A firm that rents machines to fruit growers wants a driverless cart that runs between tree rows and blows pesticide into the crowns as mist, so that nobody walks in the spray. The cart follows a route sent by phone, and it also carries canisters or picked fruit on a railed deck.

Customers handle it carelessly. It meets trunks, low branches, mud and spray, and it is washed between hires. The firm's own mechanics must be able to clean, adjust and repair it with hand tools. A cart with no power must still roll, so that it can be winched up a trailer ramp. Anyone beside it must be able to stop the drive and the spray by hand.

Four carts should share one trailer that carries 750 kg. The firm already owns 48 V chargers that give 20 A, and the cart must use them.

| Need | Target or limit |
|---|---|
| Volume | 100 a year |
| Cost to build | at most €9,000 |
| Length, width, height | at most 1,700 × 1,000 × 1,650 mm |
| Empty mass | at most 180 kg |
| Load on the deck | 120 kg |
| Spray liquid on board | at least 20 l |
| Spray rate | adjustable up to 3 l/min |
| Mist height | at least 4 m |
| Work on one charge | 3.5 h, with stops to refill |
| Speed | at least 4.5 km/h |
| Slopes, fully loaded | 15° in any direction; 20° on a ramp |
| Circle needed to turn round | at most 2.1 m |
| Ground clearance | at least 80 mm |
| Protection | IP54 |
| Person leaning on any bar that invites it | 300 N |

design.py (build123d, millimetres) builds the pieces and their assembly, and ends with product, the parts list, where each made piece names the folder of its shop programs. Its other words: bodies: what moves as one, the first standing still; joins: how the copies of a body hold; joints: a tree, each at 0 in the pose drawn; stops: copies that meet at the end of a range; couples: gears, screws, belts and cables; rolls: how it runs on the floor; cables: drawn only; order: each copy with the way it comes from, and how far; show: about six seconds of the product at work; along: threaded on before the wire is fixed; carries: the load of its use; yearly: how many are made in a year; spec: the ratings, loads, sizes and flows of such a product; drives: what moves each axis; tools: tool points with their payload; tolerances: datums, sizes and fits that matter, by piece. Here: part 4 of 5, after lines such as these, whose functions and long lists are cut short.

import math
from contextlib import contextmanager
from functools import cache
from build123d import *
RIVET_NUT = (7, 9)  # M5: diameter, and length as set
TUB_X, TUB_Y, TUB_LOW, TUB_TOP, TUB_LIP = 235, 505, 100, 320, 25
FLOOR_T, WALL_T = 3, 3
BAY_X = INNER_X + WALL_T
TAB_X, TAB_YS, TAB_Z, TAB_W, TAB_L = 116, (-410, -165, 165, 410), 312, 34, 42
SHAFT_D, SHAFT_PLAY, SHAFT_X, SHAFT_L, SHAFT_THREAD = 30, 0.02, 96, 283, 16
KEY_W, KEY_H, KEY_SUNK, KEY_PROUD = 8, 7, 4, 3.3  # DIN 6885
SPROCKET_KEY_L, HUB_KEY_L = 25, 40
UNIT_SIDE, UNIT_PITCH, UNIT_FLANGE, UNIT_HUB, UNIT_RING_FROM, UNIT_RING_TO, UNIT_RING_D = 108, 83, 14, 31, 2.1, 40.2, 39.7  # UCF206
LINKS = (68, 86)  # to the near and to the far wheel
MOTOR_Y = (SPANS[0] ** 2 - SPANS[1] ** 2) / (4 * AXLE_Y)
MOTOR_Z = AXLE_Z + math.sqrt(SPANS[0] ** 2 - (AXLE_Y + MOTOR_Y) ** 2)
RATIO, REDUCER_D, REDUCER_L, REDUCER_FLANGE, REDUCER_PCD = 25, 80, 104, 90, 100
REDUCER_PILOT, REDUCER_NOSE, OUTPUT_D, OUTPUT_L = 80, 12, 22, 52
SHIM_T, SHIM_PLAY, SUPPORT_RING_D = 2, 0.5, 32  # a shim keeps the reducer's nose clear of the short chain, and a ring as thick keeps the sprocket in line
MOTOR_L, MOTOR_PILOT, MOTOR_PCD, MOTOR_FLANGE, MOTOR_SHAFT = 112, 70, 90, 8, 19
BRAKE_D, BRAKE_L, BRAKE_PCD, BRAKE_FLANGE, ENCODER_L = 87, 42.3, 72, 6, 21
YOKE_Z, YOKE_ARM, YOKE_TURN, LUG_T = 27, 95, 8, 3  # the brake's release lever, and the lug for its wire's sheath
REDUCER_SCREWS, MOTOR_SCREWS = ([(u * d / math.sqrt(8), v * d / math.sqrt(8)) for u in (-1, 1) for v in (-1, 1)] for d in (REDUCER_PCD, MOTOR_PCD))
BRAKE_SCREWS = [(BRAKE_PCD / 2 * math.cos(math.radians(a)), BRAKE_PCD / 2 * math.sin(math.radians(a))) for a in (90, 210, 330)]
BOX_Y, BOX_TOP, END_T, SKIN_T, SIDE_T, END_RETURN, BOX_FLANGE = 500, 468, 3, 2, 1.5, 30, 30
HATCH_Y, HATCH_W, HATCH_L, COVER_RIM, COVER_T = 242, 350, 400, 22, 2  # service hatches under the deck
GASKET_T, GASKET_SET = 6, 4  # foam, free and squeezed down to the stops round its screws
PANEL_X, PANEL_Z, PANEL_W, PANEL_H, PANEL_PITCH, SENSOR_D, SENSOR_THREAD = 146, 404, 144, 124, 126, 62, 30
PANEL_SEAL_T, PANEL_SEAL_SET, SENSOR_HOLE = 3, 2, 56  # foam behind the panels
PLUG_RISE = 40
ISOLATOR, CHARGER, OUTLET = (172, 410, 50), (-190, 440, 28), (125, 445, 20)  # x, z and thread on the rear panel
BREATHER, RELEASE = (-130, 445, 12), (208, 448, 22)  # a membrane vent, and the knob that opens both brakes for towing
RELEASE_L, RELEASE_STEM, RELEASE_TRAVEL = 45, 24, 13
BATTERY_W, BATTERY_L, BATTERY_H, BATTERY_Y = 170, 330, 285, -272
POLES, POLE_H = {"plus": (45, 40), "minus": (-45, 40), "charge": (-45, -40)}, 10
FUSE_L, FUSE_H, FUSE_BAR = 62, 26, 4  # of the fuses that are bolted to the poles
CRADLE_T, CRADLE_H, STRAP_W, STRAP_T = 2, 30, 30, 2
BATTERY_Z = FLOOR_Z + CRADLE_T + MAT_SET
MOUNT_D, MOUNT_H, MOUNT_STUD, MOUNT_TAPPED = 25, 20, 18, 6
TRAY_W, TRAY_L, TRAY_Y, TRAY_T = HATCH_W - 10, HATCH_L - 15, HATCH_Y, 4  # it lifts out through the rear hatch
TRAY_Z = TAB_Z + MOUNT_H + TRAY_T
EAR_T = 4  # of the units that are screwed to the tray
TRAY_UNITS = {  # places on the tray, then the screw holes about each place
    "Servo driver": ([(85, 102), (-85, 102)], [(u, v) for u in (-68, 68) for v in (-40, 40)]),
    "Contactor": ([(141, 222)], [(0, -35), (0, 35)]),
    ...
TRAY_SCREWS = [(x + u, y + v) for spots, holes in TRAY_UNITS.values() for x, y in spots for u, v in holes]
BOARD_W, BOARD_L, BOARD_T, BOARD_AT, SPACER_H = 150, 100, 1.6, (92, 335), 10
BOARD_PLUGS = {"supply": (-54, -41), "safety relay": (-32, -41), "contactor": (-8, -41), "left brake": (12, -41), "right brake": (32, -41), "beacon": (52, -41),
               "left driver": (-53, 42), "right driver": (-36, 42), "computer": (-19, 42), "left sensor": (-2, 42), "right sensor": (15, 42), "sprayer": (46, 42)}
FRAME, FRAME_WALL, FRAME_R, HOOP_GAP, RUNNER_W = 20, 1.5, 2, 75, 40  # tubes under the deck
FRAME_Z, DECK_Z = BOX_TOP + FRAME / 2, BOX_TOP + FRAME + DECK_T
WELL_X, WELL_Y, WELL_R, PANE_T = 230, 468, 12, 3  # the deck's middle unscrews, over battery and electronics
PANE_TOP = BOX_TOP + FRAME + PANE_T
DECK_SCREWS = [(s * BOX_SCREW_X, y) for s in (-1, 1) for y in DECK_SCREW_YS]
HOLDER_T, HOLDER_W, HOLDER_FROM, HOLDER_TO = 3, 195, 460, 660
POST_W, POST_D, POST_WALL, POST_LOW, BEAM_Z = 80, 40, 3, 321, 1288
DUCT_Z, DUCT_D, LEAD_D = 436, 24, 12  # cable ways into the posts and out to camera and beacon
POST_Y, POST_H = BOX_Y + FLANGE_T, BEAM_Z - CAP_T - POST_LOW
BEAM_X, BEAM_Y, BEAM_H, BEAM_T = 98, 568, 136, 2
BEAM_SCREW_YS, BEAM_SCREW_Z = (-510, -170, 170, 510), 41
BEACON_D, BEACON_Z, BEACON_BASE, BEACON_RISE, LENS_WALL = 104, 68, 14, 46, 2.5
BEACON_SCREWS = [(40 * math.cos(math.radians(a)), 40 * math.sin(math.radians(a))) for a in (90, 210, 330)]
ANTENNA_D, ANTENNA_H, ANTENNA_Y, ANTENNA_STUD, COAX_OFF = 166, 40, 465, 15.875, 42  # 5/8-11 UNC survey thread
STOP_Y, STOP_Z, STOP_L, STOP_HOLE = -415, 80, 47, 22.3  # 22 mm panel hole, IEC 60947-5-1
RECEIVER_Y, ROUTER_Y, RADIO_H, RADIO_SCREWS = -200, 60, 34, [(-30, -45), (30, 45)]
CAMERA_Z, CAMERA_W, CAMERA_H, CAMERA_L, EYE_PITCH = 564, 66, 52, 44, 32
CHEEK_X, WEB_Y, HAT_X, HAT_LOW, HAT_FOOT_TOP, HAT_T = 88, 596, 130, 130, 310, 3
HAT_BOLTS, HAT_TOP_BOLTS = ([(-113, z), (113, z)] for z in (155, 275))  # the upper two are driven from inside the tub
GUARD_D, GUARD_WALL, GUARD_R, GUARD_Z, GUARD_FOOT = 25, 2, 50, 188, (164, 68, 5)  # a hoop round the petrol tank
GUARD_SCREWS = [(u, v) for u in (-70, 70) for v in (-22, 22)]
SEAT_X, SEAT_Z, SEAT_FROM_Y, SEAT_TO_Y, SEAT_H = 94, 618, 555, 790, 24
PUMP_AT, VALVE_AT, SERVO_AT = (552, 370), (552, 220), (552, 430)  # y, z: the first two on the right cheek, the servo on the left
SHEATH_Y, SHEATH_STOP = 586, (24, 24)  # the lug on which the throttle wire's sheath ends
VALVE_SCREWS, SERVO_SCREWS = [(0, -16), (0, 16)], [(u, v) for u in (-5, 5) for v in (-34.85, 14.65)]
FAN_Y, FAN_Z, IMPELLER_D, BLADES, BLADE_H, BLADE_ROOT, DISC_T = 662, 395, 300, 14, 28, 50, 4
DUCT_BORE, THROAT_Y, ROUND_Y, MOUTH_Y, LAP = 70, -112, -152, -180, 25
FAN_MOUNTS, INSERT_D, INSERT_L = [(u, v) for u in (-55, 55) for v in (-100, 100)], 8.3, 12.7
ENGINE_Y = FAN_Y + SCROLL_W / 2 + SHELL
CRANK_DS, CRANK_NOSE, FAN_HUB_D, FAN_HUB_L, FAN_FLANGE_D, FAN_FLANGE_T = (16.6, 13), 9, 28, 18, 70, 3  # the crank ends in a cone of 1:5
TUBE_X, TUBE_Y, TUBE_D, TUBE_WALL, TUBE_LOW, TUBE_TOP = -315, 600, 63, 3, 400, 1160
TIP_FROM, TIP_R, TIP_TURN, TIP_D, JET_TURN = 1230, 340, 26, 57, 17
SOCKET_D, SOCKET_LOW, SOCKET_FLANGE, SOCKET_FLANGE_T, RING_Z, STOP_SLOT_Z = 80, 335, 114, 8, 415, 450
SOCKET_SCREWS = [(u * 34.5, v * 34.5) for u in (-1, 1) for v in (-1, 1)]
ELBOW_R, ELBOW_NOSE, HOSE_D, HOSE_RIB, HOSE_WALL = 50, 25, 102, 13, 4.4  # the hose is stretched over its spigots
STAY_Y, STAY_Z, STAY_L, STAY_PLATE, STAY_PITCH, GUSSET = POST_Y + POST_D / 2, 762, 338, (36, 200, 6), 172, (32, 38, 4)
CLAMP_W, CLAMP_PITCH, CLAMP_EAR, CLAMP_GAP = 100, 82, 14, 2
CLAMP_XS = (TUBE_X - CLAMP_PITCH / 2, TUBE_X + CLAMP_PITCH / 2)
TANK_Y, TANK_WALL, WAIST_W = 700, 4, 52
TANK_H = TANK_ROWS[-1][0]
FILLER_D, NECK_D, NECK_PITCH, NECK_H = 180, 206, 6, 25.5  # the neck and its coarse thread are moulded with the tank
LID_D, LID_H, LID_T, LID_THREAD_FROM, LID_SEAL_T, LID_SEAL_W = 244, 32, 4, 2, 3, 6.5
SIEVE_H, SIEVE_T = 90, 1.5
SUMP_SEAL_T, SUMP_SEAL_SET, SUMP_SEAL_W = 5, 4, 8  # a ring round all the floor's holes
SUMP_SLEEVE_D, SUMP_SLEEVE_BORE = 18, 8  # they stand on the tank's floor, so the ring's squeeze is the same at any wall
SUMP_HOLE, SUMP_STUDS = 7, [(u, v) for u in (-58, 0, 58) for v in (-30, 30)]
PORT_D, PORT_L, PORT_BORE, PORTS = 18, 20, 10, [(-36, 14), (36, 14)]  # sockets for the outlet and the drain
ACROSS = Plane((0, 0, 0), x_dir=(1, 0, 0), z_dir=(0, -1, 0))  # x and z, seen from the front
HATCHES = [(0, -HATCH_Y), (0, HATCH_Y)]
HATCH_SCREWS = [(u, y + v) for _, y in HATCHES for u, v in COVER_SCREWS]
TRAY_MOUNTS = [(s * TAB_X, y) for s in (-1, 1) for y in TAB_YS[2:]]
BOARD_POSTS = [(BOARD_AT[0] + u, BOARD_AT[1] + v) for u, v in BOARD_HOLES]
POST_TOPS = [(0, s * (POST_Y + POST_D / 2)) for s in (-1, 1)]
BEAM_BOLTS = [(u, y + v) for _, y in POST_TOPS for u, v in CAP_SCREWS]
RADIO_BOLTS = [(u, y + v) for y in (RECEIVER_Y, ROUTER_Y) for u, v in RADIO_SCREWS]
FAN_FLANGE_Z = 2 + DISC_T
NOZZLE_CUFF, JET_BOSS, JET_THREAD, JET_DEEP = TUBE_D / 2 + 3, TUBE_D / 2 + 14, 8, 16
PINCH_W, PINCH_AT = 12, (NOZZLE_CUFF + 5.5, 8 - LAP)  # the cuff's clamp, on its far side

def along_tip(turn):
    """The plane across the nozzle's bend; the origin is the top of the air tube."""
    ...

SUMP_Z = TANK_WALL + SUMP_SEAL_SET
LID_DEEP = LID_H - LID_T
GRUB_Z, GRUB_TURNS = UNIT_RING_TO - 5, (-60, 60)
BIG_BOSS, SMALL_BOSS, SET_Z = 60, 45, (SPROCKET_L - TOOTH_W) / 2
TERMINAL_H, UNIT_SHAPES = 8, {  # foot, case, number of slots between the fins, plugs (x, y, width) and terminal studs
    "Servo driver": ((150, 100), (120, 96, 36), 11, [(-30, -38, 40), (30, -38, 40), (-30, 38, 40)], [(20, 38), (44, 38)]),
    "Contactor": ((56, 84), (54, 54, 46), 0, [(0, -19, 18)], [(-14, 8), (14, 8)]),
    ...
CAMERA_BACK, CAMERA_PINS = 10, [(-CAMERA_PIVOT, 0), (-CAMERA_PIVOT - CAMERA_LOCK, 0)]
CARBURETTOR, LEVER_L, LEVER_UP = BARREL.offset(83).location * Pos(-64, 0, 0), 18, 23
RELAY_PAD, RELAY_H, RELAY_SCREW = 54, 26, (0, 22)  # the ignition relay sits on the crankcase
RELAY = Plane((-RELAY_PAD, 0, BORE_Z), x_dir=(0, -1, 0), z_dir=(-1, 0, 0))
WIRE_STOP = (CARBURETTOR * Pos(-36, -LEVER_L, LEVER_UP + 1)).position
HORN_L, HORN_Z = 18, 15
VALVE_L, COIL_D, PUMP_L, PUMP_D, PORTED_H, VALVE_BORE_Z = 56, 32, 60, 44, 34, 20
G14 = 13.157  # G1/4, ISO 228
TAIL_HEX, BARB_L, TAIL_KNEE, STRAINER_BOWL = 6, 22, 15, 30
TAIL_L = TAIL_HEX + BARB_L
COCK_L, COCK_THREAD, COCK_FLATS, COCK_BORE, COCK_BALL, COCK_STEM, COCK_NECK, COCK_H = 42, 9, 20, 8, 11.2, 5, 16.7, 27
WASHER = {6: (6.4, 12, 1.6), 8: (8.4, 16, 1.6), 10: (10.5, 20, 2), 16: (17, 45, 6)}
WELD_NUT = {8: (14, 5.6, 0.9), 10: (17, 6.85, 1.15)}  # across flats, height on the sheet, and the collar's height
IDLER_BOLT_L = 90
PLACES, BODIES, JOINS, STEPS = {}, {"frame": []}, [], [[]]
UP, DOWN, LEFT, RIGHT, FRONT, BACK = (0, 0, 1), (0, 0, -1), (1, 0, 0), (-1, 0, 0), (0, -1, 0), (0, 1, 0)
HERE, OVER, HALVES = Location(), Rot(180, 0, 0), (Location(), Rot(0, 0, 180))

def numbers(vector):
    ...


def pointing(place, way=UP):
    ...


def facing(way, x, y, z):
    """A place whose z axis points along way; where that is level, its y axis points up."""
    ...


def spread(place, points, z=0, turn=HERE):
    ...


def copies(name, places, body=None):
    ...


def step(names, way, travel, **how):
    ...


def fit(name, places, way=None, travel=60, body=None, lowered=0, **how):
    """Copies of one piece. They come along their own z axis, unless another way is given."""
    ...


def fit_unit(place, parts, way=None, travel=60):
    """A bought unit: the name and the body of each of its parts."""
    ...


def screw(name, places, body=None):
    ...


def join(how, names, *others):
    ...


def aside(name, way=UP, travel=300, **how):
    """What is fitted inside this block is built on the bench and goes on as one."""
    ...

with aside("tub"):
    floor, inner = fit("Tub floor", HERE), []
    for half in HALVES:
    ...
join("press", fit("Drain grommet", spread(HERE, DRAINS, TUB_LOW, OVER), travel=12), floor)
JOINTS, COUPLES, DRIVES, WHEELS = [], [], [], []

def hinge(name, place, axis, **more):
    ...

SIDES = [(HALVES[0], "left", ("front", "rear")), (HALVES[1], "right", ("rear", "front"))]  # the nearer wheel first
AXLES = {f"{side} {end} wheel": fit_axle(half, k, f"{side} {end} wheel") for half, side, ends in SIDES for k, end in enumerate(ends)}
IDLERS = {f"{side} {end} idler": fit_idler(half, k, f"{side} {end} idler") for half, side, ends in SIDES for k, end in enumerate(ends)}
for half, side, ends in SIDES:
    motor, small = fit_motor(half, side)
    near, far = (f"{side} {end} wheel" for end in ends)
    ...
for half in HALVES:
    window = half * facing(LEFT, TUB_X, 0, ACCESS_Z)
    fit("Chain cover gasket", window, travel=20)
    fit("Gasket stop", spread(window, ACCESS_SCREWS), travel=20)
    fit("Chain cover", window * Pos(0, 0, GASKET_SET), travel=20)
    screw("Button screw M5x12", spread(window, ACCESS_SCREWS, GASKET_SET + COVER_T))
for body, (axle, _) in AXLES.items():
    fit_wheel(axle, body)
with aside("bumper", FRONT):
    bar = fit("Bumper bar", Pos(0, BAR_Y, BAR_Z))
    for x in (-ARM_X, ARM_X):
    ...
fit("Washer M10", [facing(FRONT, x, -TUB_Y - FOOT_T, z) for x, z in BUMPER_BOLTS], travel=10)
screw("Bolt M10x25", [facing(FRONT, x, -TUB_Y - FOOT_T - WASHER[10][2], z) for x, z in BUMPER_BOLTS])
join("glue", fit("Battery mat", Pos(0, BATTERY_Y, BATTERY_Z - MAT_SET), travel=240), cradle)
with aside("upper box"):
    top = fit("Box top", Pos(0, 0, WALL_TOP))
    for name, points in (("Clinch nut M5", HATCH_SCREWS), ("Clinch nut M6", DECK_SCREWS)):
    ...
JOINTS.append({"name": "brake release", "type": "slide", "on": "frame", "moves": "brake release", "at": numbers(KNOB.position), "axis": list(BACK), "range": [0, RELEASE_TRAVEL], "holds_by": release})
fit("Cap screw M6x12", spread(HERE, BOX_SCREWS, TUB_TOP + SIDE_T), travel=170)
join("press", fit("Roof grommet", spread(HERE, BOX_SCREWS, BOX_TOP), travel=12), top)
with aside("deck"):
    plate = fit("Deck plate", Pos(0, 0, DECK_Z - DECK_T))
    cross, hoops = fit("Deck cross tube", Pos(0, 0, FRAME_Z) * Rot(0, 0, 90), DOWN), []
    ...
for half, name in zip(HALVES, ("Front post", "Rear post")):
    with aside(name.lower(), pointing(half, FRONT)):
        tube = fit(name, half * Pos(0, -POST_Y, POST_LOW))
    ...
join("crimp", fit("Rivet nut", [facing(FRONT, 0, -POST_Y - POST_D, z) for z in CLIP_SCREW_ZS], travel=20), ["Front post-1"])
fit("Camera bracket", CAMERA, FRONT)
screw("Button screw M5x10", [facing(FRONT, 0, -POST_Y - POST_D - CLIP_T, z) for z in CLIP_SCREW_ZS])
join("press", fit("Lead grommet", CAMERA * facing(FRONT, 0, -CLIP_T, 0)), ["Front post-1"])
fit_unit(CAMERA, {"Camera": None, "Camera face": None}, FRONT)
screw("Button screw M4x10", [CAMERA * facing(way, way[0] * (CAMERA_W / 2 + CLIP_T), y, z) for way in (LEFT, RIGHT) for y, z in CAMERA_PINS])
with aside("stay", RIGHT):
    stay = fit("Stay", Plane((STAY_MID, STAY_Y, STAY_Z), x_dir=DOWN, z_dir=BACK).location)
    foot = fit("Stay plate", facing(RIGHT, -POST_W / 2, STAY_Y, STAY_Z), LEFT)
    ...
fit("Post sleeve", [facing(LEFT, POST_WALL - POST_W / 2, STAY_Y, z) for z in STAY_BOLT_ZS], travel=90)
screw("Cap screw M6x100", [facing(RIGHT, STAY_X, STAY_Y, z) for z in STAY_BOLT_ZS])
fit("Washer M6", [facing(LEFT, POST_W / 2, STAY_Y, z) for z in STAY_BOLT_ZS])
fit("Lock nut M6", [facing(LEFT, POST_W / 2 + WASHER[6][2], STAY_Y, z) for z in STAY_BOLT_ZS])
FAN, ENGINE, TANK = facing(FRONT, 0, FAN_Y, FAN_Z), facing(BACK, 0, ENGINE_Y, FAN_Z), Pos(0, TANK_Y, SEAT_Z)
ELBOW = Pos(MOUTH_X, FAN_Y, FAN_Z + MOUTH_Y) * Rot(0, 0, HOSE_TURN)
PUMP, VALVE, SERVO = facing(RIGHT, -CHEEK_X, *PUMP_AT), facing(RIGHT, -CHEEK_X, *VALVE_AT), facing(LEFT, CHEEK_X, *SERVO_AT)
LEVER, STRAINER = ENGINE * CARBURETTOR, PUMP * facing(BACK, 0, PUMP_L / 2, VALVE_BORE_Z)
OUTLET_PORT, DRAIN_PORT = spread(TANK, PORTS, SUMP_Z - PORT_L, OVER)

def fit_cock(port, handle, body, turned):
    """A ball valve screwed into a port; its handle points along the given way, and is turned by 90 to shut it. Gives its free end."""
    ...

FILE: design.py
with aside("sprayer", BACK):
    bracket = fit("Sprayer bracket", HERE)
    join("weld", fit("Tank seat", TANK), bracket)
    join("weld", fit("Sheath stop", facing(FRONT, CHEEK_X, SHEATH_Y, SERVO_AT[1] - HORN_L), LEFT), bracket)
    GUARD = facing(BACK, 0, WEB_Y, GUARD_Z)
    join("weld", fit("Weld nut M8", [facing(BACK, x, TUB_Y + HAT_T, z) for x, z in HAT_TOP_BOLTS] + spread(GUARD, GUARD_SCREWS, -HAT_T, OVER), travel=20), bracket)
    with aside("spray pump", RIGHT):
        fit("Spray pump", PUMP)
        fit("Strainer", STRAINER)
        fit("Hose tail", PUMP * facing(FRONT, 0, -PUMP_L / 2, VALVE_BORE_Z))
    with aside("spray valve", RIGHT):
        fit("Spray valve", VALVE)
        fit("Hose tail", [VALVE * facing(way, 0, way[1] * VALVE_L / 2, VALVE_BORE_Z) for way in (BACK, FRONT)])
    for place in (PUMP, VALVE):
        screw("Button screw M5x12", spread(place, VALVE_SCREWS, -HAT_T, OVER))
    servo = fit_unit(SERVO, {"Throttle servo": None, "Servo horn": "throttle"})
    screw("Button screw M4x12", spread(SERVO, SERVO_SCREWS, 2.5))
    fit("Lock nut M4", spread(SERVO, SERVO_SCREWS, -HAT_T, OVER), travel=30)
    with aside("tank"):
        tank = fit("Tank", TANK)
        with aside("sump", UP, 400):
            sump = fit("Sump plate", TANK * Pos(0, 0, SUMP_Z))
            join("weld", fit("Weld stud M6", spread(TANK, SUMP_STUDS, SUMP_Z), DOWN), sump)
            join("weld", fit("Tank port", spread(TANK, PORTS, SUMP_Z, OVER)), sump)
            fit("Sump gasket", TANK * Pos(0, 0, TANK_WALL), DOWN)
            fit("Sump sleeve", spread(TANK, SUMP_STUDS, TANK_WALL), DOWN, 30)
    fit("Lock nut M6", spread(TANK, SUMP_STUDS, -HAT_T, OVER), travel=12)
    with aside("blower", BACK):
        hub = FAN * Pos(0, 0, CRANK_NOSE + FAN_Y - ENGINE_Y)
        engine = copies("Crankcase", [ENGINE]) + copies("Crankshaft", [ENGINE], "fan") + copies("Throttle lever", [ENGINE], "throttle lever")
        parts = [(name, [ENGINE]) for name in ("Engine cylinder", "Engine cowl", "Air filter", "Engine switch", "Silencer", "Silencer guard", "Recoil starter", "Fuel tank")]
        parts += [("Scroll rear", [FAN]), ("Scroll front", [FAN]), ("Insert M6", spread(FAN, FAN_MOUNTS, FAN_Y - WEB_Y - MOUNT_H)), ("Elbow", [ELBOW]),
                  ("Impeller hub", [hub], "fan"), ("Impeller", [hub * Pos(0, 0, FAN_FLANGE_Z - DISC_T)], "fan"), ("Fan nut", [hub * Pos(0, 0, FAN_HUB_L)], "fan")]
        step(engine + [name for part in parts for name in copies(*part)], UP, 0)
        fit("Rubber mount", spread(FAN, FAN_MOUNTS, FAN_Y - WEB_Y - MOUNT_H))
        fit("Ignition relay", ENGINE * RELAY.location)
        screw("Button screw M5x10", ENGINE * RELAY.location * Pos(*RELAY_SCREW, 2))
    fit("Washer M6", spread(FAN, FAN_MOUNTS, FAN_Y - WEB_Y + HAT_T), travel=10)
    screw("Button screw M6x10", spread(FAN, FAN_MOUNTS, FAN_Y - WEB_Y + HAT_T + WASHER[6][2]))
    TANK_TAIL = fit_cock(OUTLET_PORT, RIGHT, "tank cock", 0) * Rot(0, 0, 180)  # shut, it lets hose and strainer come off under a full tank
    fit("Elbow tail", TANK_TAIL, travel=14)
    DRAIN_TAIL = fit_cock(DRAIN_PORT, LEFT, "drain cock", 90)
    fit("Hose tail", DRAIN_TAIL, travel=14)
for x, z in HAT_TOP_BOLTS:
    for name, y in (("Washer M8", TUB_Y - FLOOR_T), ("Bolt M8x25", TUB_Y - FLOOR_T - WASHER[8][2])):
        fit(name, facing(FRONT, x, y, z), path=[[0, -30, 0], [-x / 2, -100, 0], [0, 0, 420]])
fit("Washer M8", [facing(BACK, x, TUB_Y + HAT_T, z) for x, z in HAT_BOLTS], travel=10)
for x, z in HAT_BOLTS:
    fit("Bolt M8x25", facing(BACK, x, TUB_Y + HAT_T + WASHER[8][2], z), path=[[0, 27, 0], [1.2 * x, 0, 0]])
with aside("guard", path=[[0, 8, 0], [0, 0, -40], [0, 330, 0]]):
    join("weld", fit("Rear guard", HERE), fit("Guard foot", GUARD, FRONT))
screw("Button screw M8x16", spread(GUARD, GUARD_SCREWS, GUARD_FOOT[2]))

join("rests", fit("Filler sieve", TANK * Pos(0, 0, TANK_H + NECK_H), travel=SIEVE_H + 20), tank)
LID = TANK * Pos(0, 0, TANK_H)
step([copies(name, [LID * Pos(0, 0, z)], "lid")[0] for name, z in (("Tank lid", 0), ("Lid gasket", LID_DEEP - LID_SEAL_T), ("Vent valve", LID_DEEP))], UP, 60, path=[[0, 0, 4 * NECK_PITCH], [0, 0, 40]], lead=NECK_PITCH, at=numbers(LID.position))

# Electronics, battery and covers go in, and come out, through the deck's hatch
fit("Rubber mount", spread(HERE, TRAY_MOUNTS, TAB_Z))
with aside("electronics"):
    fit("Electronics tray", Pos(0, TRAY_Y, TRAY_Z - TRAY_T))
    for name, (spots, holes) in TRAY_UNITS.items():
        fit(name, spread(HERE, spots, TRAY_Z))
    screw("Button screw M4x10", spread(HERE, TRAY_SCREWS, TRAY_Z + EAR_T))
    fit("Spacer", spread(HERE, BOARD_POSTS, TRAY_Z))
    fit("Control board", Pos(*BOARD_AT, TRAY_Z + SPACER_H))
    screw("Button screw M3x6", spread(HERE, BOARD_POSTS, TRAY_Z + SPACER_H + BOARD_T))
fit("Washer M6", spread(HERE, TRAY_MOUNTS, TRAY_Z), travel=10)
screw("Button screw M6x10", spread(HERE, TRAY_MOUNTS, TRAY_Z + WASHER[6][2]))
fit("Battery", Pos(0, BATTERY_Y, BATTERY_Z), travel=400)
fit("Battery strap", [Pos(0, y, TAB_Z) for y in TAB_YS[:2]], travel=200)
screw("Cap screw M6x12", [Pos(x, y, TAB_Z + STRAP_T) for x in (-TAB_X, TAB_X) for y in TAB_YS[:2]])
MAIN_FUSE, CHARGE_FUSE = (Pos(POLES[pole][0], BATTERY_Y + POLES[pole][1], BATTERY_Z + BATTERY_H + POLE_H) * half for pole, half in zip(("plus", "charge"), HALVES))
for name, place in (("Main fuse", MAIN_FUSE), ("Charging fuse", CHARGE_FUSE)):
    fit(name, place, travel=120)
    screw("Bolt M8x16", place * Pos(0, 0, FUSE_BAR))
fit("Cover gasket", spread(HERE, HATCHES, BOX_TOP))
fit("Gasket stop", spread(HERE, HATCH_SCREWS, BOX_TOP))
fit("Service cover", spread(HERE, HATCHES, BOX_TOP + GASKET_SET))
screw("Button screw M5x12", spread(HERE, HATCH_SCREWS, BOX_TOP + GASKET_SET + COVER_T))
fit("Deck hatch", Pos(0, 0, PANE_TOP - PANE_T), travel=180)
screw("Button screw M6x30", spread(HERE, DECK_SCREWS, PANE_TOP))


def fit_stop(place, body):
    head = fit_unit(place, {"Stop button": None, "Stop button head": body})
    fit("Stop button nut", place * Pos(0, 0, -BEAM_T) * OVER)
    JOINTS.append({"name": body, "type": "slide", "on": "frame", "moves": body, "at": numbers(place.position), "axis": pointing(place, DOWN), "range": [0, 5], "holds_by": head})


with aside("beam"):
    tray = fit("Beam tray", Pos(0, 0, BEAM_Z))
    for half, name in zip(HALVES, ("Beam front cap", "Beam rear cap")):
        join("weld", fit(name, half * facing(FRONT, 0, -BEAM_Y, BEAM_Z)), tray)
    join("press", fit("Clinch nut M4", [half * facing(RIGHT, BEAM_X - 2 * BEAM_T, y, BEAM_Z + BEAM_SCREW_Z) for half in HALVES for y in BEAM_SCREW_YS], travel=10), tray)
    BEACON = facing(FRONT, 0, -BEAM_Y - BEAM_T, BEAM_Z + BEACON_Z)
    join("press", fit("Lead grommet", BEACON * Pos(0, 0, -BEAM_T) * OVER), ["Beam front cap-1"])
    fit_unit(BEACON, {"Beacon": None, "Beacon lens": None})
    screw("Button screw M4x12", spread(BEACON, BEACON_SCREWS, -BEAM_T, OVER))
    fit_stop(facing(BACK, 0, BEAM_Y + BEAM_T, BEAM_Z + STOP_Z), "rear stop button")
    fit("Satellite receiver", Pos(0, RECEIVER_Y, BEAM_Z + BEAM_T))
    fit("Router", Pos(0, ROUTER_Y, BEAM_Z + BEAM_T))
    screw("Button screw M4x10", spread(HERE, RADIO_BOLTS, BEAM_Z, OVER))
screw("Cap screw M6x12", spread(HERE, BEAM_BOLTS, BEAM_Z + BEAM_T))
for k, place in enumerate(spread(HERE, POST_TOPS, BEAM_Z + BEAM_T)):
    join("press", fit("Slot grommet", place, travel=20), [f"Post cap-{k + 1}"])
with aside("beam cover"):  # its end seams get a bead of sealant, which is not drawn
    fit("Beam cover", Pos(0, 0, BEAM_Z))
    fit("Antenna", [half * Pos(0, -ANTENNA_Y, BEAM_Z + BEAM_H) for half in HALVES])
    fit("Antenna bolt", [facing(DOWN, 0, y, BEAM_Z + BEAM_H - BEAM_T) for y in (-ANTENNA_Y, ANTENNA_Y)], travel=30)
    for way, side in ((LEFT, "left"), (RIGHT, "right")):
        fit_stop(facing(way, way[0] * BEAM_X, STOP_Y, BEAM_Z + STOP_Z), f"{side} stop button")
screw("Button screw M4x10", [half * facing(LEFT, BEAM_X, y, BEAM_Z + BEAM_SCREW_Z) for half in HALVES for y in BEAM_SCREW_YS])

SPOUT, NOZZLE = Pos(TUBE_X, TUBE_Y, 0), Pos(TUBE_X, TUBE_Y, TUBE_TOP)
JET, STOP_SEAT = NOZZLE * along_tip(JET_TURN) * Rot(-90, 0, 0) * Pos(0, 0, JET_BOSS), SPOUT * facing(BACK, 0, TUBE_D / 2, STOP_SLOT_Z)
with aside("socket", DOWN, 20):
    socket = fit("Tube socket", SPOUT * Pos(0, 0, SOCKET_LOW))
    join("press", fit("O-ring", SPOUT * Pos(0, 0, RING_Z), travel=90), socket)
screw("Button screw M5x20", spread(SPOUT, SOCKET_SCREWS, DECK_Z))
fit("Lock nut M5", spread(SPOUT, SOCKET_SCREWS, DECK_Z - HOLDER_T - SOCKET_FLANGE_T, OVER), travel=15)
HOSE = ELBOW * Pos(ELBOW_R + ELBOW_NOSE, 0, -ELBOW_R)
hose = fit("Air hose", HOSE, in_place="threaded")  # it is bent by hand and pushed onto its two spigots
join("clamp", fit("Hose clip", [HOSE * Pos(-LAP / 2, 0, 0) * Rot(0, 90, 0), SPOUT * Pos(0, 0, SOCKET_LOW + LAP / 2) * Rot(0, 0, 90)], in_place="opened"), hose)
join("press", hose, ["Elbow-1"], socket)
fit("Clamp block", SPOUT * Pos(0, 0, STAY_Z), path=[[0, 8, 0], [-120, 0, 0]])
with aside("air tube", UP, 110):
    air_tube = fit("Air tube", SPOUT * Pos(0, 0, TUBE_LOW), body="air tube")
    join("clamp", fit("Nozzle", NOZZLE, body="air tube"), air_tube)
    screw("Button screw M5x20", NOZZLE * facing(RIGHT, -PINCH_W / 2, *PINCH_AT), "air tube")
    fit("Lock nut M5", NOZZLE * facing(LEFT, PINCH_W / 2, *PINCH_AT), body="air tube")
    fit("Metering jet", JET, body="air tube")
    join("crimp", fit("Rivet nut", STOP_SEAT, travel=20, body="air tube"), air_tube)
stop_screw = screw("Cap screw M5x10", STOP_SEAT, "air tube")
cap = fit("Clamp cap", SPOUT * Pos(0, 0, STAY_Z), path=[[0, 33, 0], [-120, 0, 0]])
screw("Cap screw M6x110", [facing(FRONT, x, STAY_Y - FRAME / 2, STAY_Z) for x in CLAMP_XS])
fit("Lock nut M6", [facing(BACK, x, TUBE_Y + CLAMP_GAP / 2 + CLAMP_EAR, STAY_Z) for x in CLAMP_XS], travel=12)

hinge("fan", FAN, FRONT)
hinge("throttle", SERVO, RIGHT, range=[0, 60])
hinge("throttle lever", LEVER, DOWN, range=[0, 60])
COUPLES.append({"follows": "throttle lever", "drive": "throttle", "ratio": HORN_L / LEVER_L, "cable": True})  # the wire slants, so the servo's end point is set at full throttle
hinge("air tube", SPOUT * Pos(0, 0, RING_Z), UP, range=[-90, 90], holds_by=cap + air_tube)
JOINTS.append({"name": "lid", "type": "screw", "on": "frame", "moves": "lid", "at": [0, TANK_Y, SEAT_Z + TANK_H], "axis": list(UP), "pitch": NECK_PITCH, "range": [0, 1440], "comes_out": True})
DRIVES += [{"joint": "fan", "by": engine[:2], "rated": 3.4, "peak": 3.8, "speed": 6500 * 6}, {"joint": "throttle", "by": servo, "rated": 0.6, "peak": 2, "speed": 300}]
STOPS = [{"joint": "air tube", "at": turn, "between": stop_screw + socket} for turn in (-90, 90)]


# What the pieces are

STEEL, SHEET_AL, STAINLESS = "mild steel S235", "aluminium 5052-H32", "stainless steel 304"
BLACK, GREY, ZINC, BEIGE = "black paint", "#b9bcc0 paint", "zinc steel", "#cfc9b8 plastic"
COARSE = {3: 0.5, 4: 0.7, 5: 0.8, 6: 1, 8: 1.25, 10: 1.5, 16: 2}


def thread(d, start, end, points=((0, 0),), place=HERE, male=False, pitch=None):
    return [{"male": male, "d": d, "pitch": pitch or COARSE[d], "from": numbers((place * Pos(u, v, start)).position), "to": numbers((place * Pos(u, v, end)).position)} for u, v in points]


def made(material, finish, *names):
    return {name: {"folder": name.lower().replace(" ", "_"), "material": material, "finish": finish} for name in names}


def bought(what, grams, finish, material, threads=(), **more):
    return {"bought": what, "grams": grams, "finish": finish, "material": material, **({"threads": threads} if threads else {}), **more}


def panel_nut(d, pitch, grams):
    return bought(f"panel lock nut M{d} x {pitch}", grams, "black plastic", "PA6", thread(d, 0, 5, pitch=pitch))


def ports(length):
    return thread(5, 0, 11, VALVE_SCREWS) + [t for s in (-1, 1) for t in thread(G14, s * length / 2, s * (length / 2 - 11), [(0, VALVE_BORE_Z)], ACROSS.location, pitch=1.337)]


SIDEWAYS = Plane.YZ.location
TYRE = "pneumatic tyre 13 x 5.00-6, 4 ply, with inner tube"
BEARING = "four-bolt flange ball bearing UCF206, sealed, bore 30, with two M6 grub screws"
REDUCER = "planetary reducer, frame 80, 25:1, 110 N m, 176 peak, shaft 22 in taper roller bearings for 5.5 kN"
MOTOR = "brushless servo motor, frame 80, 48 V, 1000 W, 3.2 N m, 3000 rpm, with Hall sensors"
BRAKE = "spring-applied brake 4 N m, 24 V, bore 14, 87 x 42.3, flange, with hand release"
PULL = "twist-lock pull control M22 for two Bowden wires, with NC contact, IP65"
IDLER = "idler sprocket 08B-1, 16 teeth, on a sealed ball bearing, bore 16, 4.7 kN static"
ENCODER = "incremental kit encoder, 1024 lines, 5 V, bore 8"
LAMP = "LED beacon, red, 24 V 6 W, IP65"
STOP = "one-piece emergency stop button, 22 mm hole, 40 mm head, latching, 2 NC, 24 V 3 A, IP65"
STEREO = "stereo depth camera, 12 V 4 W, IP67"
BLOWER = "power head of a knapsack mist blower: two-stroke petrol motor 57 cc, 2.3 kW at 6500 rpm, with guarded silencer, stop switch, fuel tank and balanced fan"
COCK = "mini ball valve G1/4, male to female, T handle, 15 bar"
SCREW_LID = "screw lid for a sprayer tank, thread 210 x 6, with FKM gasket and vent valve"
HOBBY = "hobby servo standard 60 g, digital, waterproof, 180 deg, 2 N m"
STANDARDS = {"Cap screw": "ISO4762", "Button screw": "ISO7380", "Bolt": "ISO4017", "Set screw": "ISO4026", "Lock nut": "ISO10511", "Washer": "ISO7089", "Clinch nut": "CLINCH"}
PIECES = {
    **made(STEEL, BLACK, "Tub floor", "Side wall", "Inner wall", "Tub ledge", "Bay tie", "Idler bar", "Battery tray", "Bumper bar", "Bumper arm", "Bumper foot", "Tow plate", "Box front", "Box rear", "Box side", "Box top", "Post pad",
           "Box sill", "Sensor panel", "Deck plate", "Deck hoop", "Deck runner", "Deck cross tube", "Deck outrigger", "Rail", "Rail upright", "Tube holder", "Camera bracket", "Sprayer bracket", "Tank seat",
           "Rear guard", "Guard foot", "Sheath stop", "Stay", "Stay plate", "Stay gusset", "Frame sleeve"),
    **made(SHEET_AL, BLACK, "Service cover", "Chain cover", "Deck hatch"),
    **made(STEEL, ZINC, "Battery strap", "Motor plate", "Short spacer", "Long spacer"),
    **made("steel DC01", BLACK, "Rim half"),
    **made("steel C45", "blackened steel", "Stub shaft"),
    **made("steel C45", ZINC, "Wheel hub"),
    **made(STAINLESS, "stainless steel", "Sump plate", "Post sleeve"),
    **made(SHEET_AL, GREY, "Post flange", "Post cap", "Beam tray", "Beam cover", "Beam front cap", "Beam rear cap"),
    **made("aluminium 6063-T6", GREY, "Front post", "Rear post"),
    **made(SHEET_AL, "aluminium", "Electronics tray"),
    **made("aluminium 6061-T6", "aluminium", "Seal carrier", "Tube socket"),
    **made("PA12", "black plastic", "Nozzle", "Clamp block", "Clamp cap"),
    **made("HDPE", "white plastic", "Tank"),
    **made("HDPE", "black plastic", "Air tube"),
    **made("rubber FKM", "black rubber", "Sump gasket"),
    **made("foam", "black rubber", "Cover gasket", "Chain cover gasket", "Panel gasket", "Battery mat"),
    **made("FR4", "green", "Control board"),
    **made(STEEL, ZINC, "Reducer shim"),
    **{name: {"bought": f"{STANDARDS[name.rsplit(' ', 1)[0]]} {name.split()[-1]}", "finish": BLACK if name.endswith("M5x10") else ZINC} for name in PLACES if name.rsplit(" ", 1)[0] in STANDARDS},
    "O-ring": {"bought": "ORING 63x3"},
    "Tyre": bought(TYRE, 2600, "black rubber", "rubber"),
    "Inner tube": bought(TYRE, 350, "black rubber", "rubber"),
    "Bearing housing": bought(BEARING, 960, "dark grey paint", "cast iron"),
    "Bearing ring": bought(BEARING, 140, "steel", "bearing steel 100Cr6", [t for turn in GRUB_TURNS for t in thread(6, SHAFT_D / 2, UNIT_RING_D / 2, [(0, GRUB_Z)], Rot(0, 0, turn) * SIDEWAYS)]),
    "Shaft seal": bought("rotary shaft seal 30 x 47 x 7, type AS, nbr", 16, "black rubber", "rubber NBR"),
    "Wheel sprocket": bought("sprocket 08B-1, 22 teeth, hardened, bore 30 with keyway", 650, "blackened steel", "steel C45", thread(6, SHAFT_D / 2 + KEY_PROUD, BIG_BOSS / 2, [(0, SET_Z)], SIDEWAYS)),
    "Drive sprocket": bought("sprocket 08B-1 for two single chains, 15 teeth, hardened, bore 22 with keyway", 420, "blackened steel", "steel C45", thread(6, OUTPUT_D / 2 + 2.8, SMALL_BOSS / 2, [(0, SET_Z)], SIDEWAYS)),
    "Idler sprocket": bought(IDLER, 110, ZINC, "steel C45"),
    "Idler ring": bought(IDLER, 35, "steel", "bearing steel 100Cr6"),
    "Idler bolt": bought("carriage bolt M10 x 90, DIN 603, class 8.8, zinc plated", 62, ZINC, "bolt steel 23MnB4", thread(10, 26 - IDLER_BOLT_L, -IDLER_BOLT_L, male=True)),
    **{name: bought(f"roller chain 08B-1, simplex, {n} pitches", round(8.9 * n), "blackened steel", "steel C45") for name, n in zip(("Short chain", "Long chain"), LINKS)},
    **{name: bought(f"parallel key DIN6885 A 8 x 7 x {n}, steel C45", round(0.41 * n), "steel", "steel C45") for name, n in (("Sprocket key", SPROCKET_KEY_L), ("Hub key", HUB_KEY_L))},
    "Hub washer": bought("hardened thick washer DIN 6340, 17 x 45 x 6", 64, ZINC, "steel C45"),
    "Support ring": bought("support ring DIN 988, 22 x 32 x 2", 7, "steel", "steel C45"),
    "Reducer key": bought("parallel key DIN6885 A 6 x 6 x 25, steel C45", 7, "steel", "steel C45"),
    "Reducer case": bought(REDUCER, 2300, "aluminium", STEEL, thread(6, 0, -14, REDUCER_SCREWS) + thread(6, -REDUCER_L, 16 - REDUCER_L, MOTOR_SCREWS)),
    "Reducer output": bought(REDUCER, 650, "steel", "alloy steel 42CrMo4"),
    "Reducer input": bought(REDUCER, 150, "steel", "alloy steel 42CrMo4"),
    "Motor stator": bought(MOTOR, 2300, BLACK, "aluminium 6063-T6", thread(4, -MOTOR_L, 11.5 - MOTOR_L, BRAKE_SCREWS)),
    "Motor rotor": bought(MOTOR, 900, "steel", "steel C45"),
    "Brake body": bought(BRAKE, 1100, ZINC, STEEL),
    "Brake lever": bought(BRAKE, 75, ZINC, STEEL),
    "Brake release": bought(PULL, 70, "black plastic", "PA6-GF30", thread(RELEASE[2], 0, -22, male=True, pitch=1.5)),
    "Brake release knob": bought(PULL, 45, "black plastic", "PA6-GF30"),
    "Brake release nut": panel_nut(RELEASE[2], 1.5, 4),
    "Brake disc": bought(BRAKE, 80, "dark grey plastic", "bakelite"),
    "Encoder case": bought(ENCODER, 60, "black plastic", "PBT-GF30"),
    "Encoder disc": bought(ENCODER, 10, "aluminium", "aluminium 6061-T6"),
    "Battery": bought("LiFePO4 battery 48 V 50 Ah, 100 A, with BMS protection and thermistor", 25000, "#2f5f9f paint", STEEL, thread(8, BATTERY_H + POLE_H, BATTERY_H + POLE_H - 16, [POLES["plus"], POLES["charge"]])),
    "Servo driver": bought("servo driver 48 V, 30 A lasting, 60 A peak, CAN, with brake chopper and safe torque off", 620, BLACK, "aluminium 6063-T6"),
    "Contactor": bought("DC contactor 48 V 150 A with precharge and mirror contact, coil 24 V 6 W", 430, "black plastic", "PA6-GF30"),
    "Main fuse": bought("battery terminal fuse 100 A 80 V in its covered holder", 110, "black plastic", "PA6-GF30"),
    "Charging fuse": bought("battery terminal fuse 25 A 80 V in its covered holder", 110, "black plastic", "PA6-GF30"),
    "Driver fuse": bought("fuse 40 A 70 V in its covered holder", 45, "black plastic", "PA6-GF30"),
    "Branch fuse": bought("fuse 15 A 70 V in its covered holder", 45, "black plastic", "PA6-GF30"),
    "Converter 24 V": bought("DC-DC converter 48 V to 24 V, 15 A, fused, IP67", 330, "aluminium", "aluminium A380"),
    "Converter 12 V": bought("DC-DC converter 48 V to 12 V, 10 A, fused, IP67", 300, "aluminium", "aluminium A380"),
    "Safety relay": bought("safety relay, two channels, with feedback loop, 24 V 2 W, contacts 6 A", 210, "yellow plastic", "PA6"),
    "Computer": bought("fanless vehicle computer, 12 V 20 W, CAN and Ethernet", 650, "dark grey paint", "aluminium 6063-T6"),
    "Return bar": bought("negative bus bar 150 A, four studs", 150, "black plastic", "PA6-GF30"),
    "Satellite receiver": bought("RTK GNSS receiver for two antennas, with inertial sensor, 12 V 4 W", 380, "dark grey paint", "aluminium 6063-T6", thread(4, 0, 9, RADIO_SCREWS)),
    "Router": bought("4G router with Ethernet switch and antenna socket, 12 V 5 W", 300, BLACK, "aluminium 6063-T6", thread(4, 0, 9, RADIO_SCREWS)),
    "Antenna": bought("survey GNSS and 4G antenna, 166 mm, 5/8-11 thread", 420, "white plastic", "ASA", thread(ANTENNA_STUD, 0, 22, pitch=2.309)),
    "Antenna bolt": bought("hexagon bolt 5/8-11 UNC x 3/4", 62, "stainless steel", STAINLESS, thread(ANTENNA_STUD, 0, -19, male=True, pitch=2.309)),
    "Beacon": bought(LAMP, 150, "black plastic", "PC-ABS", thread(4, 0, 12, BEACON_SCREWS)),
    "Beacon lens": bought(LAMP, 50, "#e3161c plastic", "PC"),
    "Stop button": bought(STOP, 28, "yellow plastic", "PA6", thread(22, 0, -13, male=True, pitch=1.5)),
    "Stop button head": bought(STOP, 14, "red plastic", "PA6"),
    "Stop button nut": panel_nut(22, 1.5, 4),
    "Camera": bought(STEREO, 190, BLACK, "aluminium 6061-T6", [t for s in (-1, 1) for t in thread(4, s * CAMERA_W / 2, s * (CAMERA_W / 2 - 9), CAMERA_PINS, SIDEWAYS)]),
    "Camera face": bought(STEREO, 12, "white plastic", "PC"),
    "Range sensor": bought("ultrasonic range sensor M30, 24 V 1 W, CAN, IP67", 90, "black plastic", "PBT-GF30", thread(SENSOR_THREAD, 0, -34, male=True, pitch=1.5)),
    "Sensor nut": panel_nut(SENSOR_THREAD, 1.5, 3),
    "Isolator": bought("battery isolator switch 48 V 200 A, IP67", 210, "red plastic", "PA6-GF30", thread(ISOLATOR[2], 0, -30, male=True, pitch=1.5)),
    "Isolator nut": panel_nut(ISOLATOR[2], 1.5, 5),
    "Charging socket": bought("charging socket 58 V 20 A with cap, IP67", 45, "black plastic", "PA6-GF30", thread(CHARGER[2], 0, -22, male=True, pitch=1.5)),
    "Charging socket nut": panel_nut(CHARGER[2], 1.5, 3),
    "Sprayer socket": bought("circular socket and plug, 7 poles, 5 A, IP67", 35, "black plastic", "PA6-GF30", thread(OUTLET[2], 0, -22, male=True, pitch=1.5)),
    "Sprayer socket nut": panel_nut(OUTLET[2], 1.5, 2),
    "Breather": bought("membrane vent plug M12, IP67", 3, "black plastic", "PA6", thread(BREATHER[2], 0, -10, male=True, pitch=1.5)),
    "Breather nut": panel_nut(BREATHER[2], 1.5, 1),
    "Crankcase": bought(BLOWER, 1300, "aluminium", "aluminium A380", thread(5, 0, -12, [RELAY_SCREW], RELAY.location)),
    "Engine cylinder": bought(BLOWER, 800, "aluminium", "aluminium A380"),
    "Throttle lever": bought(BLOWER, 8, ZINC, STEEL),
    "Crankshaft": bought(BLOWER, 1100, "steel", "alloy steel 42CrMo4"),
    "Engine cowl": bought(BLOWER, 160, "black plastic", "PA6-GF30"),
    "Air filter": bought(BLOWER, 380, "black plastic", "PA6-GF30"),
    "Silencer": bought(BLOWER, 520, "blackened steel", "steel DC01"),
    "Recoil starter": bought(BLOWER, 340, "black plastic", "PA6-GF30"),
    "Fuel tank": bought(BLOWER, 300, "white plastic", "HDPE"),
    "Silencer guard": bought(BLOWER, 250, ZINC, "steel DC01"),
    "Engine switch": bought(BLOWER, 10, "red plastic", "PA6"),
    "Scroll front": bought(BLOWER, 640, BEIGE, "PA6-GF30"),
    "Scroll rear": bought(BLOWER, 660, BEIGE, "PA6-GF30"),
    "Insert M6": bought(BLOWER, 3, "brass", "brass C360", thread(6, 0, -INSERT_L)),
    "Impeller": bought(BLOWER, 530, "black plastic", "PA6-GF30"),
    "Impeller hub": bought(BLOWER, 140, ZINC, "steel C45"),
    "Fan nut": bought(BLOWER, 15, ZINC, STEEL),
    "Elbow": bought(BLOWER, 90, "black plastic", "PP"),
    "Ignition relay": bought("sealed relay, coil 24 V 1.5 W, rest contact for a magneto, IP67, with mounting tab", 40, "black plastic", "PBT-GF30"),
    "Throttle servo": bought(HOBBY, 57, "black plastic", "PA6-GF30"),
    "Servo horn": bought(HOBBY, 3, "aluminium", "aluminium 6061-T6"),
    "Spray valve": bought("solenoid valve G1/4, normally closed, 24 V 8 W, FKM seals", 330, "stainless steel", "stainless steel 316", ports(VALVE_L)),
    "Spray pump": bought("diaphragm pump G1/4, 24 V 20 W, 4 l/min, bypass at 1.5 bar, FKM valves, IP65", 520, "black plastic", "PP", ports(PUMP_L)),
    "Tank lid": bought(SCREW_LID, 290, "#d8232a plastic", "PP"),
    "Lid gasket": bought(SCREW_LID, 22, "black rubber", "rubber FKM"),
    "Vent valve": bought(SCREW_LID, 0.6, "red rubber", "rubber FKM"),
    "Filler sieve": bought("basket sieve for a sprayer's filler of 180, 20 mesh", 80, "black plastic", "PP"),
    "Tank port": bought("weld socket G1/4, 18 x 20, stainless", 19, "stainless steel", "stainless steel 316", thread(G14, 0, PORT_L, pitch=1.337)),
    "Cock body": bought(COCK, 62, "nickel", "brass CW617N", [t for s in (-1, 1) for t in thread(G14, s * COCK_L / 2, s * (COCK_L / 2 - COCK_THREAD), place=SIDEWAYS, male=s < 0, pitch=1.337)]),
    "Cock handle": bought(COCK, 7, "red paint", "aluminium A380"),
    "Hose tail": bought("hose barb fitting G1/4, hose 8 mm, straight, brass", 23, "brass", "brass CW617N", thread(G14, 0, -8, male=True, pitch=1.337)),
    "Strainer": bought("line strainer G1/4, hose 8 mm, 80 mesh", 35, "black plastic", "PP", thread(G14, 0, -8, male=True, pitch=1.337)),
    "Elbow tail": bought("hose barb fitting G1/4, hose 8 mm, swivel elbow, brass", 36, "brass", "brass CW617N", thread(G14, 0, -8, male=True, pitch=1.337)),
    "Metering jet": bought("mist blower metering cock with jet, 1 to 3.3 l/min, hose 8 mm", 14, "black plastic", "acetal (POM)", thread(JET_THREAD, 0, -JET_DEEP, male=True, pitch=-1.25)),
    "Air hose": bought("corrugated blower hose, bore 76", 290, "black rubber", "rubber EPDM"),
    "Hose clip": bought("worm drive hose clip 70-90, DIN 3017", 28, "stainless steel", STAINLESS, flexible=True),
    "Rubber mount": bought("rubber buffer mount 25 x 20 M6, stud 18 mm and tapped hole", 28, "black rubber", "rubber NR", thread(6, 0, -MOUNT_STUD, male=True) + thread(6, MOUNT_H, MOUNT_H - MOUNT_TAPPED)),
    "Round plug": bought("tube end plug or cap, plug for tube dia. 30 x 1-2.5", 5, "black plastic", "LDPE"),
    "Post plug": bought("tube end plug or cap, plug for tube 80 x 40 x 1-3, with a drain hole", 18, "#b9bcc0 plastic", "LDPE"),
    "Duct grommet": bought("rubber sleeve grommet, hole 24, bore 21, 19 long", 4, "black rubber", "rubber EPDM"),
    "Drain grommet": bought("rubber grommet, blind, for a 16 mm hole, 3 mm panel", 1.5, "black rubber", "rubber NBR"),
    "Roof grommet": bought("rubber grommet, blind, for a 16 mm hole, 2 mm panel", 1.5, "black rubber", "rubber EPDM"),
    "Slot grommet": bought("oval rubber sleeve grommet, hole 36 x 22, 12 long", 3, "black rubber", "rubber EPDM"),
    "Lead grommet": bought("rubber sleeve grommet, hole 12, bore 9, 5 long", 1, "black rubber", "rubber EPDM"),
    "Square plug": bought("tube end plug or cap, plug for tube 20 x 20 x 1-2.5", 3, "black plastic", "LDPE"),
    "Rivet nut": bought("blind rivet nut M5, steel, thin countersunk head, knurled", 1.3, ZINC, STEEL, thread(5, 0, -RIVET_NUT[1])),
    "Large washer": bought("thick washer DIN 7349, 5.3 x 15 x 2", 2.4, ZINC, STEEL),
    **{name: bought(f"spacer sleeve 10 x 7 x {n}, stainless", round(0.32 * n, 1), "stainless steel", STAINLESS) for name, n in (("Gasket stop", GASKET_SET), ("Panel stop", PANEL_SEAL_SET))},

    "Sump sleeve": bought(f"spacer sleeve {SUMP_SLEEVE_D} x {SUMP_SLEEVE_BORE} x {SUMP_SEAL_SET}, stainless", 6.4, "stainless steel", STAINLESS),
    "Spacer": bought("hexagon standoff M3 x 10, male and female, brass", 2, "brass", "brass C360", thread(3, 0, -6, male=True) + thread(3, SPACER_H, SPACER_H - 7)),
    **{f"Weld nut M{d}": bought(f"hexagon weld nut DIN 929 M{d}", d - 2, BLACK, STEEL, thread(d, -WELD_NUT[d][2], WELD_NUT[d][1])) for d in WELD_NUT},
    "Weld stud M6": bought("weld stud ISO 13918 M6 x 20, stainless", 4, "stainless steel", STAINLESS, thread(6, -2, -20, male=True)),
}


# Cables and hoses

def cable(d, finish, *corners, first="frame", last="frame", radius=None):
    """A lead through its corners, each rounded to a little over three diameters. Cable ties and the hoses' ear clips are not drawn"""
    path = [Vector(p) for p in corners]
    ways = [(b - a).normalized() for a, b in zip(path, path[1:])]
    points = [(path[0], ways[0])]
    for corner, before, after in zip(path[1:], ways, ways[1:]):
        back = (radius or 3.2 * d) * math.tan(math.radians(before.get_angle(after)) / 2)
        points += [(corner - before * back, before), (corner + after * back, after)]
    points.append((path[-1], ways[-1]))
    owners = [first] + ["frame"] * (len(points) - 2) + [last]
    return {"d": d, "finish": finish, "through": [[body, numbers(p), numbers(way)] for body, (p, way) in zip(owners, points)]}


def terminal(name, k, copy=0):
    _, case, _, plugs, studs = UNIT_SHAPES[name]
    return Vector(*TRAY_UNITS[name][0][copy], TRAY_Z + EAR_T + case[2] + TERMINAL_H) + Vector(*(plugs + studs)[k][:2])


def plug(name):
    return Vector(*BOARD_AT, TRAY_Z + SPACER_H + BOARD_T) + Vector(*BOARD_PLUGS[name])


def rise(point, z):
    return [point, (Vector(point).X, Vector(point).Y, z)]


def over(a, b, z, *between):
    """From one upright terminal to another, across at height z."""
    return [*rise(a, z), *[(x, y, z) for x, y in between], *rise(b, z)[::-1]]


def from_motor(half, x, top, end, z):
    """From the top of a geared motor at x; what lies under the tray is led out in front of it."""
    start = (half * Pos(x, MOTOR_Y, MOTOR_Z + top)).position
    if start.Y < 0:
        return over(start, end, z)
    return [*rise(start, UNDER_TRAY), (start.X, -22, UNDER_TRAY), *over((start.X, -22, 0), end, z)[1:]]


def release_way(half, x):
    """From the release knob's tail, along the box's side and down between the motors, to the lug on a brake."""
    lug = (half * Pos(FLANGE_X - MOTOR_L, MOTOR_Y, MOTOR_Z + YOKE_ARM)).position
    near = [(-20, -25, TAB_Z - 2), (-50, lug.Y, lug.Z)] if lug.Y < 0 else [(20, 10, TAB_Z - 2), (20, lug.Y, lug.Z)]
    return [(x, BOX_Y - RELEASE_L, RELEASE[1]), (x, 400, RELEASE[1]), (x - 14, near[0][1], RELEASE[1]), (x - 14, *near[0][1:]), *near, lug]


def up_post(start, x, side, z):
    """From a terminal through the duct and up inside the front (-1) or the rear post (1), to height z."""
    middle = POST_TOPS[1][1]
    return [*rise(start, DUCT_Z), (x, side * (BOX_Y - 60), DUCT_Z), *([(x, middle + 9, DUCT_Z), (x, middle + 9, 1000), (x, middle, 1150)] if side > 0 else [(x, 5 - middle, DUCT_Z)]), (x, side * middle + 5 * (side < 0), z)]


RED, DARK, ORANGE, SIGNAL, CLEAR_HOSE = "red plastic", "black rubber", "orange plastic", "grey plastic", "black plastic"
FLANGE_X, RADIO_Z, SOCKET_Z, UNDER_TRAY = BAY_X - SHIM_T - REDUCER_L, BEAM_Z + BEAM_T + RADIO_H / 2, BEAM_Z + BEAM_H - 14, MOTOR_Z + 82
PLUS, CHARGE = ((place * Pos(FUSE_L, 0, FUSE_H / 2)).position for place in (MAIN_FUSE, CHARGE_FUSE))
MINUS = (POLES["minus"][0], BATTERY_Y + POLES["minus"][1], MAIN_FUSE.position.Z)
SWITCHED = [(ISOLATOR[0] + u, BOX_Y - 38, ISOLATOR[1]) for u in (-12, 12)]
TAIL, COAX_Y = (OUTLET[0], BOX_Y + PLUG_RISE, OUTLET[1]), ANTENNA_Y - COAX_OFF
HORN, JET_TAIL = SERVO * Pos(0, -HORN_L, HORN_Z), JET * Pos(0, 28, 11)
LEVER_END = (LEVER * Pos(-4, -LEVER_L, LEVER_UP + 1)).position
PUMP_IN, PUMP_OUT = (STRAINER * Pos(0, 0, STRAINER_BOWL + TAIL_L)).position, (PUMP * Pos(0, -PUMP_L / 2 - TAIL_L, VALVE_BORE_Z)).position
TANK_OUT, DRAIN_END = (TANK_TAIL * Pos(TAIL_L - 1, 0, TAIL_KNEE)).position, (DRAIN_TAIL * Pos(0, 0, TAIL_L)).position
VALVE_IN, VALVE_OUT = ((VALVE * Pos(0, s * (VALVE_L / 2 + TAIL_L), VALVE_BORE_Z)).position for s in (1, -1))
RELAY_TOP = (ENGINE * RELAY.location * Pos(0, 0, RELAY_H)).position
ROUND_FAN = 215  # leads to the engine pass the scroll here
SHEATH = [(HORN.position.X, SHEATH_Y, HORN.position.Z), (HORN.position.X, 622, HORN.position.Z), (ROUND_FAN, 622, 470), (ROUND_FAN, LEVER_END.Y, LEVER_END.Z), (ENGINE * Pos(WIRE_STOP)).position + Vector(1.5, 0)]

# Supply rails
#   48 V, 100 A: main fuse on the battery's pole, isolator; from there through a 15 A fuse to both converters, and through the contactor and a 40 A fuse each to the servo drivers (25 A, 50 at peak). All return to the bus bar.
#   Charging, 20 A: from the socket to a 25 A fuse on the battery's charging pole, and to the bus bar. Leads of 8, 6, 5 and 3.5 across are 16, 6, 4 and 2.5 mm2.
#   24 V, 15 A: converter to the control board, 4 A running and 7 while the pump starts. A slow 6.3 A fuse on the board feeds the safety relay, and fuses of 1 A the beacon and the bus with both range sensors.
#   24 V safe, 3.2 A: from the safety relay back to the board, for the contactor's coil and both brakes, and through a slow 2 A fuse for spray pump, valve and ignition relay.
#   12 V, 10 A: converter to the computer (which feeds the camera) and to the router (which feeds the receiver).
#   5 V, 2 A and 3.3 V: made on the control board, for the throttle servo, the CAN transceiver and the controller.
# Each motor has a phase cable, a Hall cable and an encoder cable to its driver; each brake a pair from the board. Drivers, computer and range sensors hang on the board's CAN bus.
# Stop circuit: any stop button, or the pulled brake release, opens the safety relay. That cuts 24 V safe and both drivers' safe-torque-off inputs; it closes again only if the contactor's mirror contact has.
# The relay on the engine earths the ignition unless it is fed, so a pulled plug or a torn lead stops the engine too.
CABLES = [
    cable(8, RED, PLUS, (SWITCHED[1][0], PLUS.Y, PLUS.Z), (SWITCHED[1][0], 400, ISOLATOR[1]), SWITCHED[1]),
    cable(8, RED, SWITCHED[0], (SWITCHED[0][0], 400, ISOLATOR[1]), *rise(terminal("Contactor", 2), 425)[::-1]),
    cable(8, DARK, *over(MINUS, terminal("Return bar", 0), 452)),
    cable(5, RED, (CHARGER[0] - 3, BOX_Y - 22, CHARGER[1]), (CHARGER[0] - 3, -200, CHARGER[1]), (CHARGER[0] - 3, CHARGE.Y, CHARGE.Z), CHARGE),
    cable(5, DARK, (CHARGER[0] + 3, BOX_Y - 22, CHARGER[1]), (CHARGER[0] + 3, terminal("Return bar", 0).Y, CHARGER[1]), *rise(terminal("Return bar", 0), CHARGER[1])[::-1]),
    *[cable(8, RED, *over(terminal("Contactor", 1), terminal("Driver fuse", 0, k), 421 + 9 * k)) for k in (0, 1)],
    *[cable(6, RED, *over(terminal("Driver fuse", 1, k), terminal("Servo driver", 3, k), 405 + 7 * k)) for k in (0, 1)],
    *[cable(6, DARK, *over(terminal("Servo driver", 4, k), terminal("Return bar", 3 - k), 418)) for k in (0, 1)],
    cable(8, RED, *over(terminal("Contactor", 2), terminal("Branch fuse", 1), 440)),
    *[cable(3.5, RED, *over(terminal("Branch fuse", 0), terminal(name, 1), z)) for name, z in (("Converter 24 V", 386.5), ("Converter 12 V", 391))],
    *[cable(3.5, DARK, *over(terminal(name, 1), terminal("Return bar", 1), z)) for name, z in (("Converter 24 V", 396), ("Converter 12 V", 400))],
    cable(5, DARK, *over(terminal("Converter 24 V", 0), plug("supply"), 398)),
    cable(5, DARK, *over(terminal("Converter 12 V", 0), terminal("Computer", 0), 406)),
    cable(6, SIGNAL, *over(terminal("Safety relay", 1), plug("safety relay"), 422)),
    cable(4, SIGNAL, *over(plug("contactor"), terminal("Contactor", 0) - Vector(4, 0), 414)),
    cable(4, "yellow plastic", *over(terminal("Contactor", 0) + Vector(4, 0), terminal("Safety relay", 1) + Vector(9, 0), 446)),  # the mirror contact
    *[cable(4, "yellow plastic", *over(terminal("Safety relay", 1) - Vector(8 + 6 * k, 0), terminal("Servo driver", 2, k) - Vector(10, 0), 428)) for k in (0, 1)],  # safe torque off
    cable(4, "yellow plastic", (RELEASE[0], BOX_Y - RELEASE_L, RELEASE[1] + 7), (RELEASE[0], 425, RELEASE[1] + 7), *rise(terminal("Safety relay", 0), RELEASE[1] + 7)[::-1]),
    cable(4, SIGNAL, *over(plug("computer"), terminal("Computer", 1), 402)),
    *[lead for k, (half, side, _) in enumerate(SIDES) for lead in (
        cable(9, ORANGE, *from_motor(half, FLANGE_X - 40, REDUCER_D / 2 + 10, terminal("Servo driver", 0, k), 416)),
        cable(5, SIGNAL, *from_motor(half, FLANGE_X - 80, REDUCER_D / 2 + 10, terminal("Servo driver", 1, k) - Vector(9, 0), 426)),
        cable(5, SIGNAL, *from_motor(half, FLANGE_X - MOTOR_L - BRAKE_L - 12, 26, terminal("Servo driver", 1, k) + Vector(9, 0), 404 + 28 * k)),
        cable(4, DARK, *from_motor(half, FLANGE_X - MOTOR_L - BRAKE_L + 4, BRAKE_D / 2, plug(f"{side} brake"), 443)),
        cable(4, SIGNAL, *over(plug(f"{side} driver"), terminal("Servo driver", 2, k), 401)),
        cable(4, SIGNAL, *rise(plug(f"{side} sensor"), 458), ((1 - 2 * k) * PANEL_X, -300, 458), ((1 - 2 * k) * PANEL_X, -400, PANEL_Z), ((1 - 2 * k) * PANEL_X, 34 - BOX_Y - PANEL_SEAL_SET - SKIN_T, PANEL_Z)))],
    *[lead for half, side, _ in SIDES for way in [release_way(half, RELEASE[0] + (half * Pos(2.5, 0)).position.X)] for lead in (
        cable(5, DARK, *way, radius=20),
        cable(1.5, "stainless steel", Vector(way[0]) + Vector(0, RELEASE_L - RELEASE_STEM), *way[1:-1], way[-1] + Vector(pointing(half, (2.5 - YOKE_Z, 0, 0))), first="brake release", last=f"{side} brake lever", radius=20))],
    cable(5, SIGNAL, *up_post(terminal("Computer", 2), 0, -1, CAMERA_Z), (0, -POST_Y - POST_D - CAMERA_BACK, CAMERA_Z)),
    cable(4, DARK, *up_post(plug("beacon"), -6, -1, BEAM_Z + BEACON_Z), (0, -BEAM_Y + 15, BEAM_Z + BEACON_Z), (0, -BEAM_Y - BEAM_T - 6, BEAM_Z + BEACON_Z)),
    cable(5, "yellow plastic", *up_post(terminal("Safety relay", 0) - Vector(9, 0), 6.5, -1, BEAM_Z + STOP_Z), (6.5, STOP_Y, BEAM_Z + STOP_Z), (BEAM_X - STOP_L, STOP_Y, BEAM_Z + STOP_Z)),
    cable(5, "yellow plastic", *[(s * (BEAM_X - STOP_L), STOP_Y, BEAM_Z + STOP_Z - 6.5) for s in (1, -1)]),  # puts the right stop button in series with the left one
    cable(5, "yellow plastic", *up_post(terminal("Safety relay", 0) + Vector(9, 0), 6.5, 1, BEAM_Z + 30), (6.5, 480, BEAM_Z + 30), (0, 480, BEAM_Z + STOP_Z), (0, BEAM_Y + BEAM_T - STOP_L, BEAM_Z + STOP_Z)),
    cable(5, DARK, *up_post(terminal("Converter 12 V", 0), -6.5, 1, RADIO_Z), (-6.5, 400, RADIO_Z), (-22, 250, RADIO_Z), (-22, ROUTER_Y + 68, RADIO_Z)),
    cable(5, SIGNAL, *up_post(terminal("Computer", 3), 0, 1, RADIO_Z), (0, ROUTER_Y + 68, RADIO_Z)),
    cable(6, SIGNAL, (0, ROUTER_Y - 68, RADIO_Z), (0, RECEIVER_Y + 68, RADIO_Z)),
    cable(4, DARK, *rise((0, -COAX_Y, SOCKET_Z), SOCKET_Z - 20), (0, RECEIVER_Y - 120, RADIO_Z), (0, RECEIVER_Y - 68, RADIO_Z)),
    cable(4, DARK, *rise((-3, COAX_Y, SOCKET_Z), SOCKET_Z - 30), (22, ROUTER_Y - 70, RADIO_Z + 50), (22, RECEIVER_Y + 100, RADIO_Z), (22, RECEIVER_Y + 68, RADIO_Z)),
    cable(4, DARK, *rise((3, COAX_Y, SOCKET_Z), SOCKET_Z - 40), (22, ROUTER_Y + 140, RADIO_Z), (22, ROUTER_Y + 68, RADIO_Z)),
    cable(6, SIGNAL, *rise(plug("sprayer"), OUTLET[1]), (OUTLET[0], 430, OUTLET[1]), (OUTLET[0], BOX_Y - 22, OUTLET[1])),
    cable(4, DARK, TAIL, (TAIL[0], 606, TAIL[2]), (TAIL[0], 606, 268), (-160, 606, 268), (-160, 606, PUMP_AT[1]), (-160, PUMP_AT[0] + PUMP_D / 2, PUMP_AT[1])),
    cable(4, DARK, TAIL, (TAIL[0], 570, TAIL[2]), (135, 611, TAIL[2]), (135, 611, 262), (-144, 611, 262), (-144, 611, VALVE_AT[1]), (-144, VALVE_AT[0] + COIL_D / 2, VALVE_AT[1])),
    cable(3, DARK, TAIL, (TAIL[0], 560, TAIL[2]), (TAIL[0], 560, 375), (CHEEK_X + 7.5, SERVO_AT[0], 375), (CHEEK_X + 7.5, SERVO_AT[0], SERVO_AT[1] - 30.3)),
    cable(4, DARK, TAIL, (TAIL[0], 560, TAIL[2]), (ROUND_FAN, 600, TAIL[2]), (ROUND_FAN, RELAY_TOP.Y, FAN_Z), RELAY_TOP),  # feeds the ignition relay,
    cable(3, DARK, *[RELAY_TOP + Vector(v) for v in ((0, -9, 0), (14, -9, 0), (14, -45, 0), (-46, -45, 0))]),  # whose rest contact earths the magneto
    cable(2, "stainless steel", HORN.position + Vector(0, 4, 0), *SHEATH[1:-1], LEVER_END, first="throttle", last="throttle lever", radius=30),  # the throttle wire
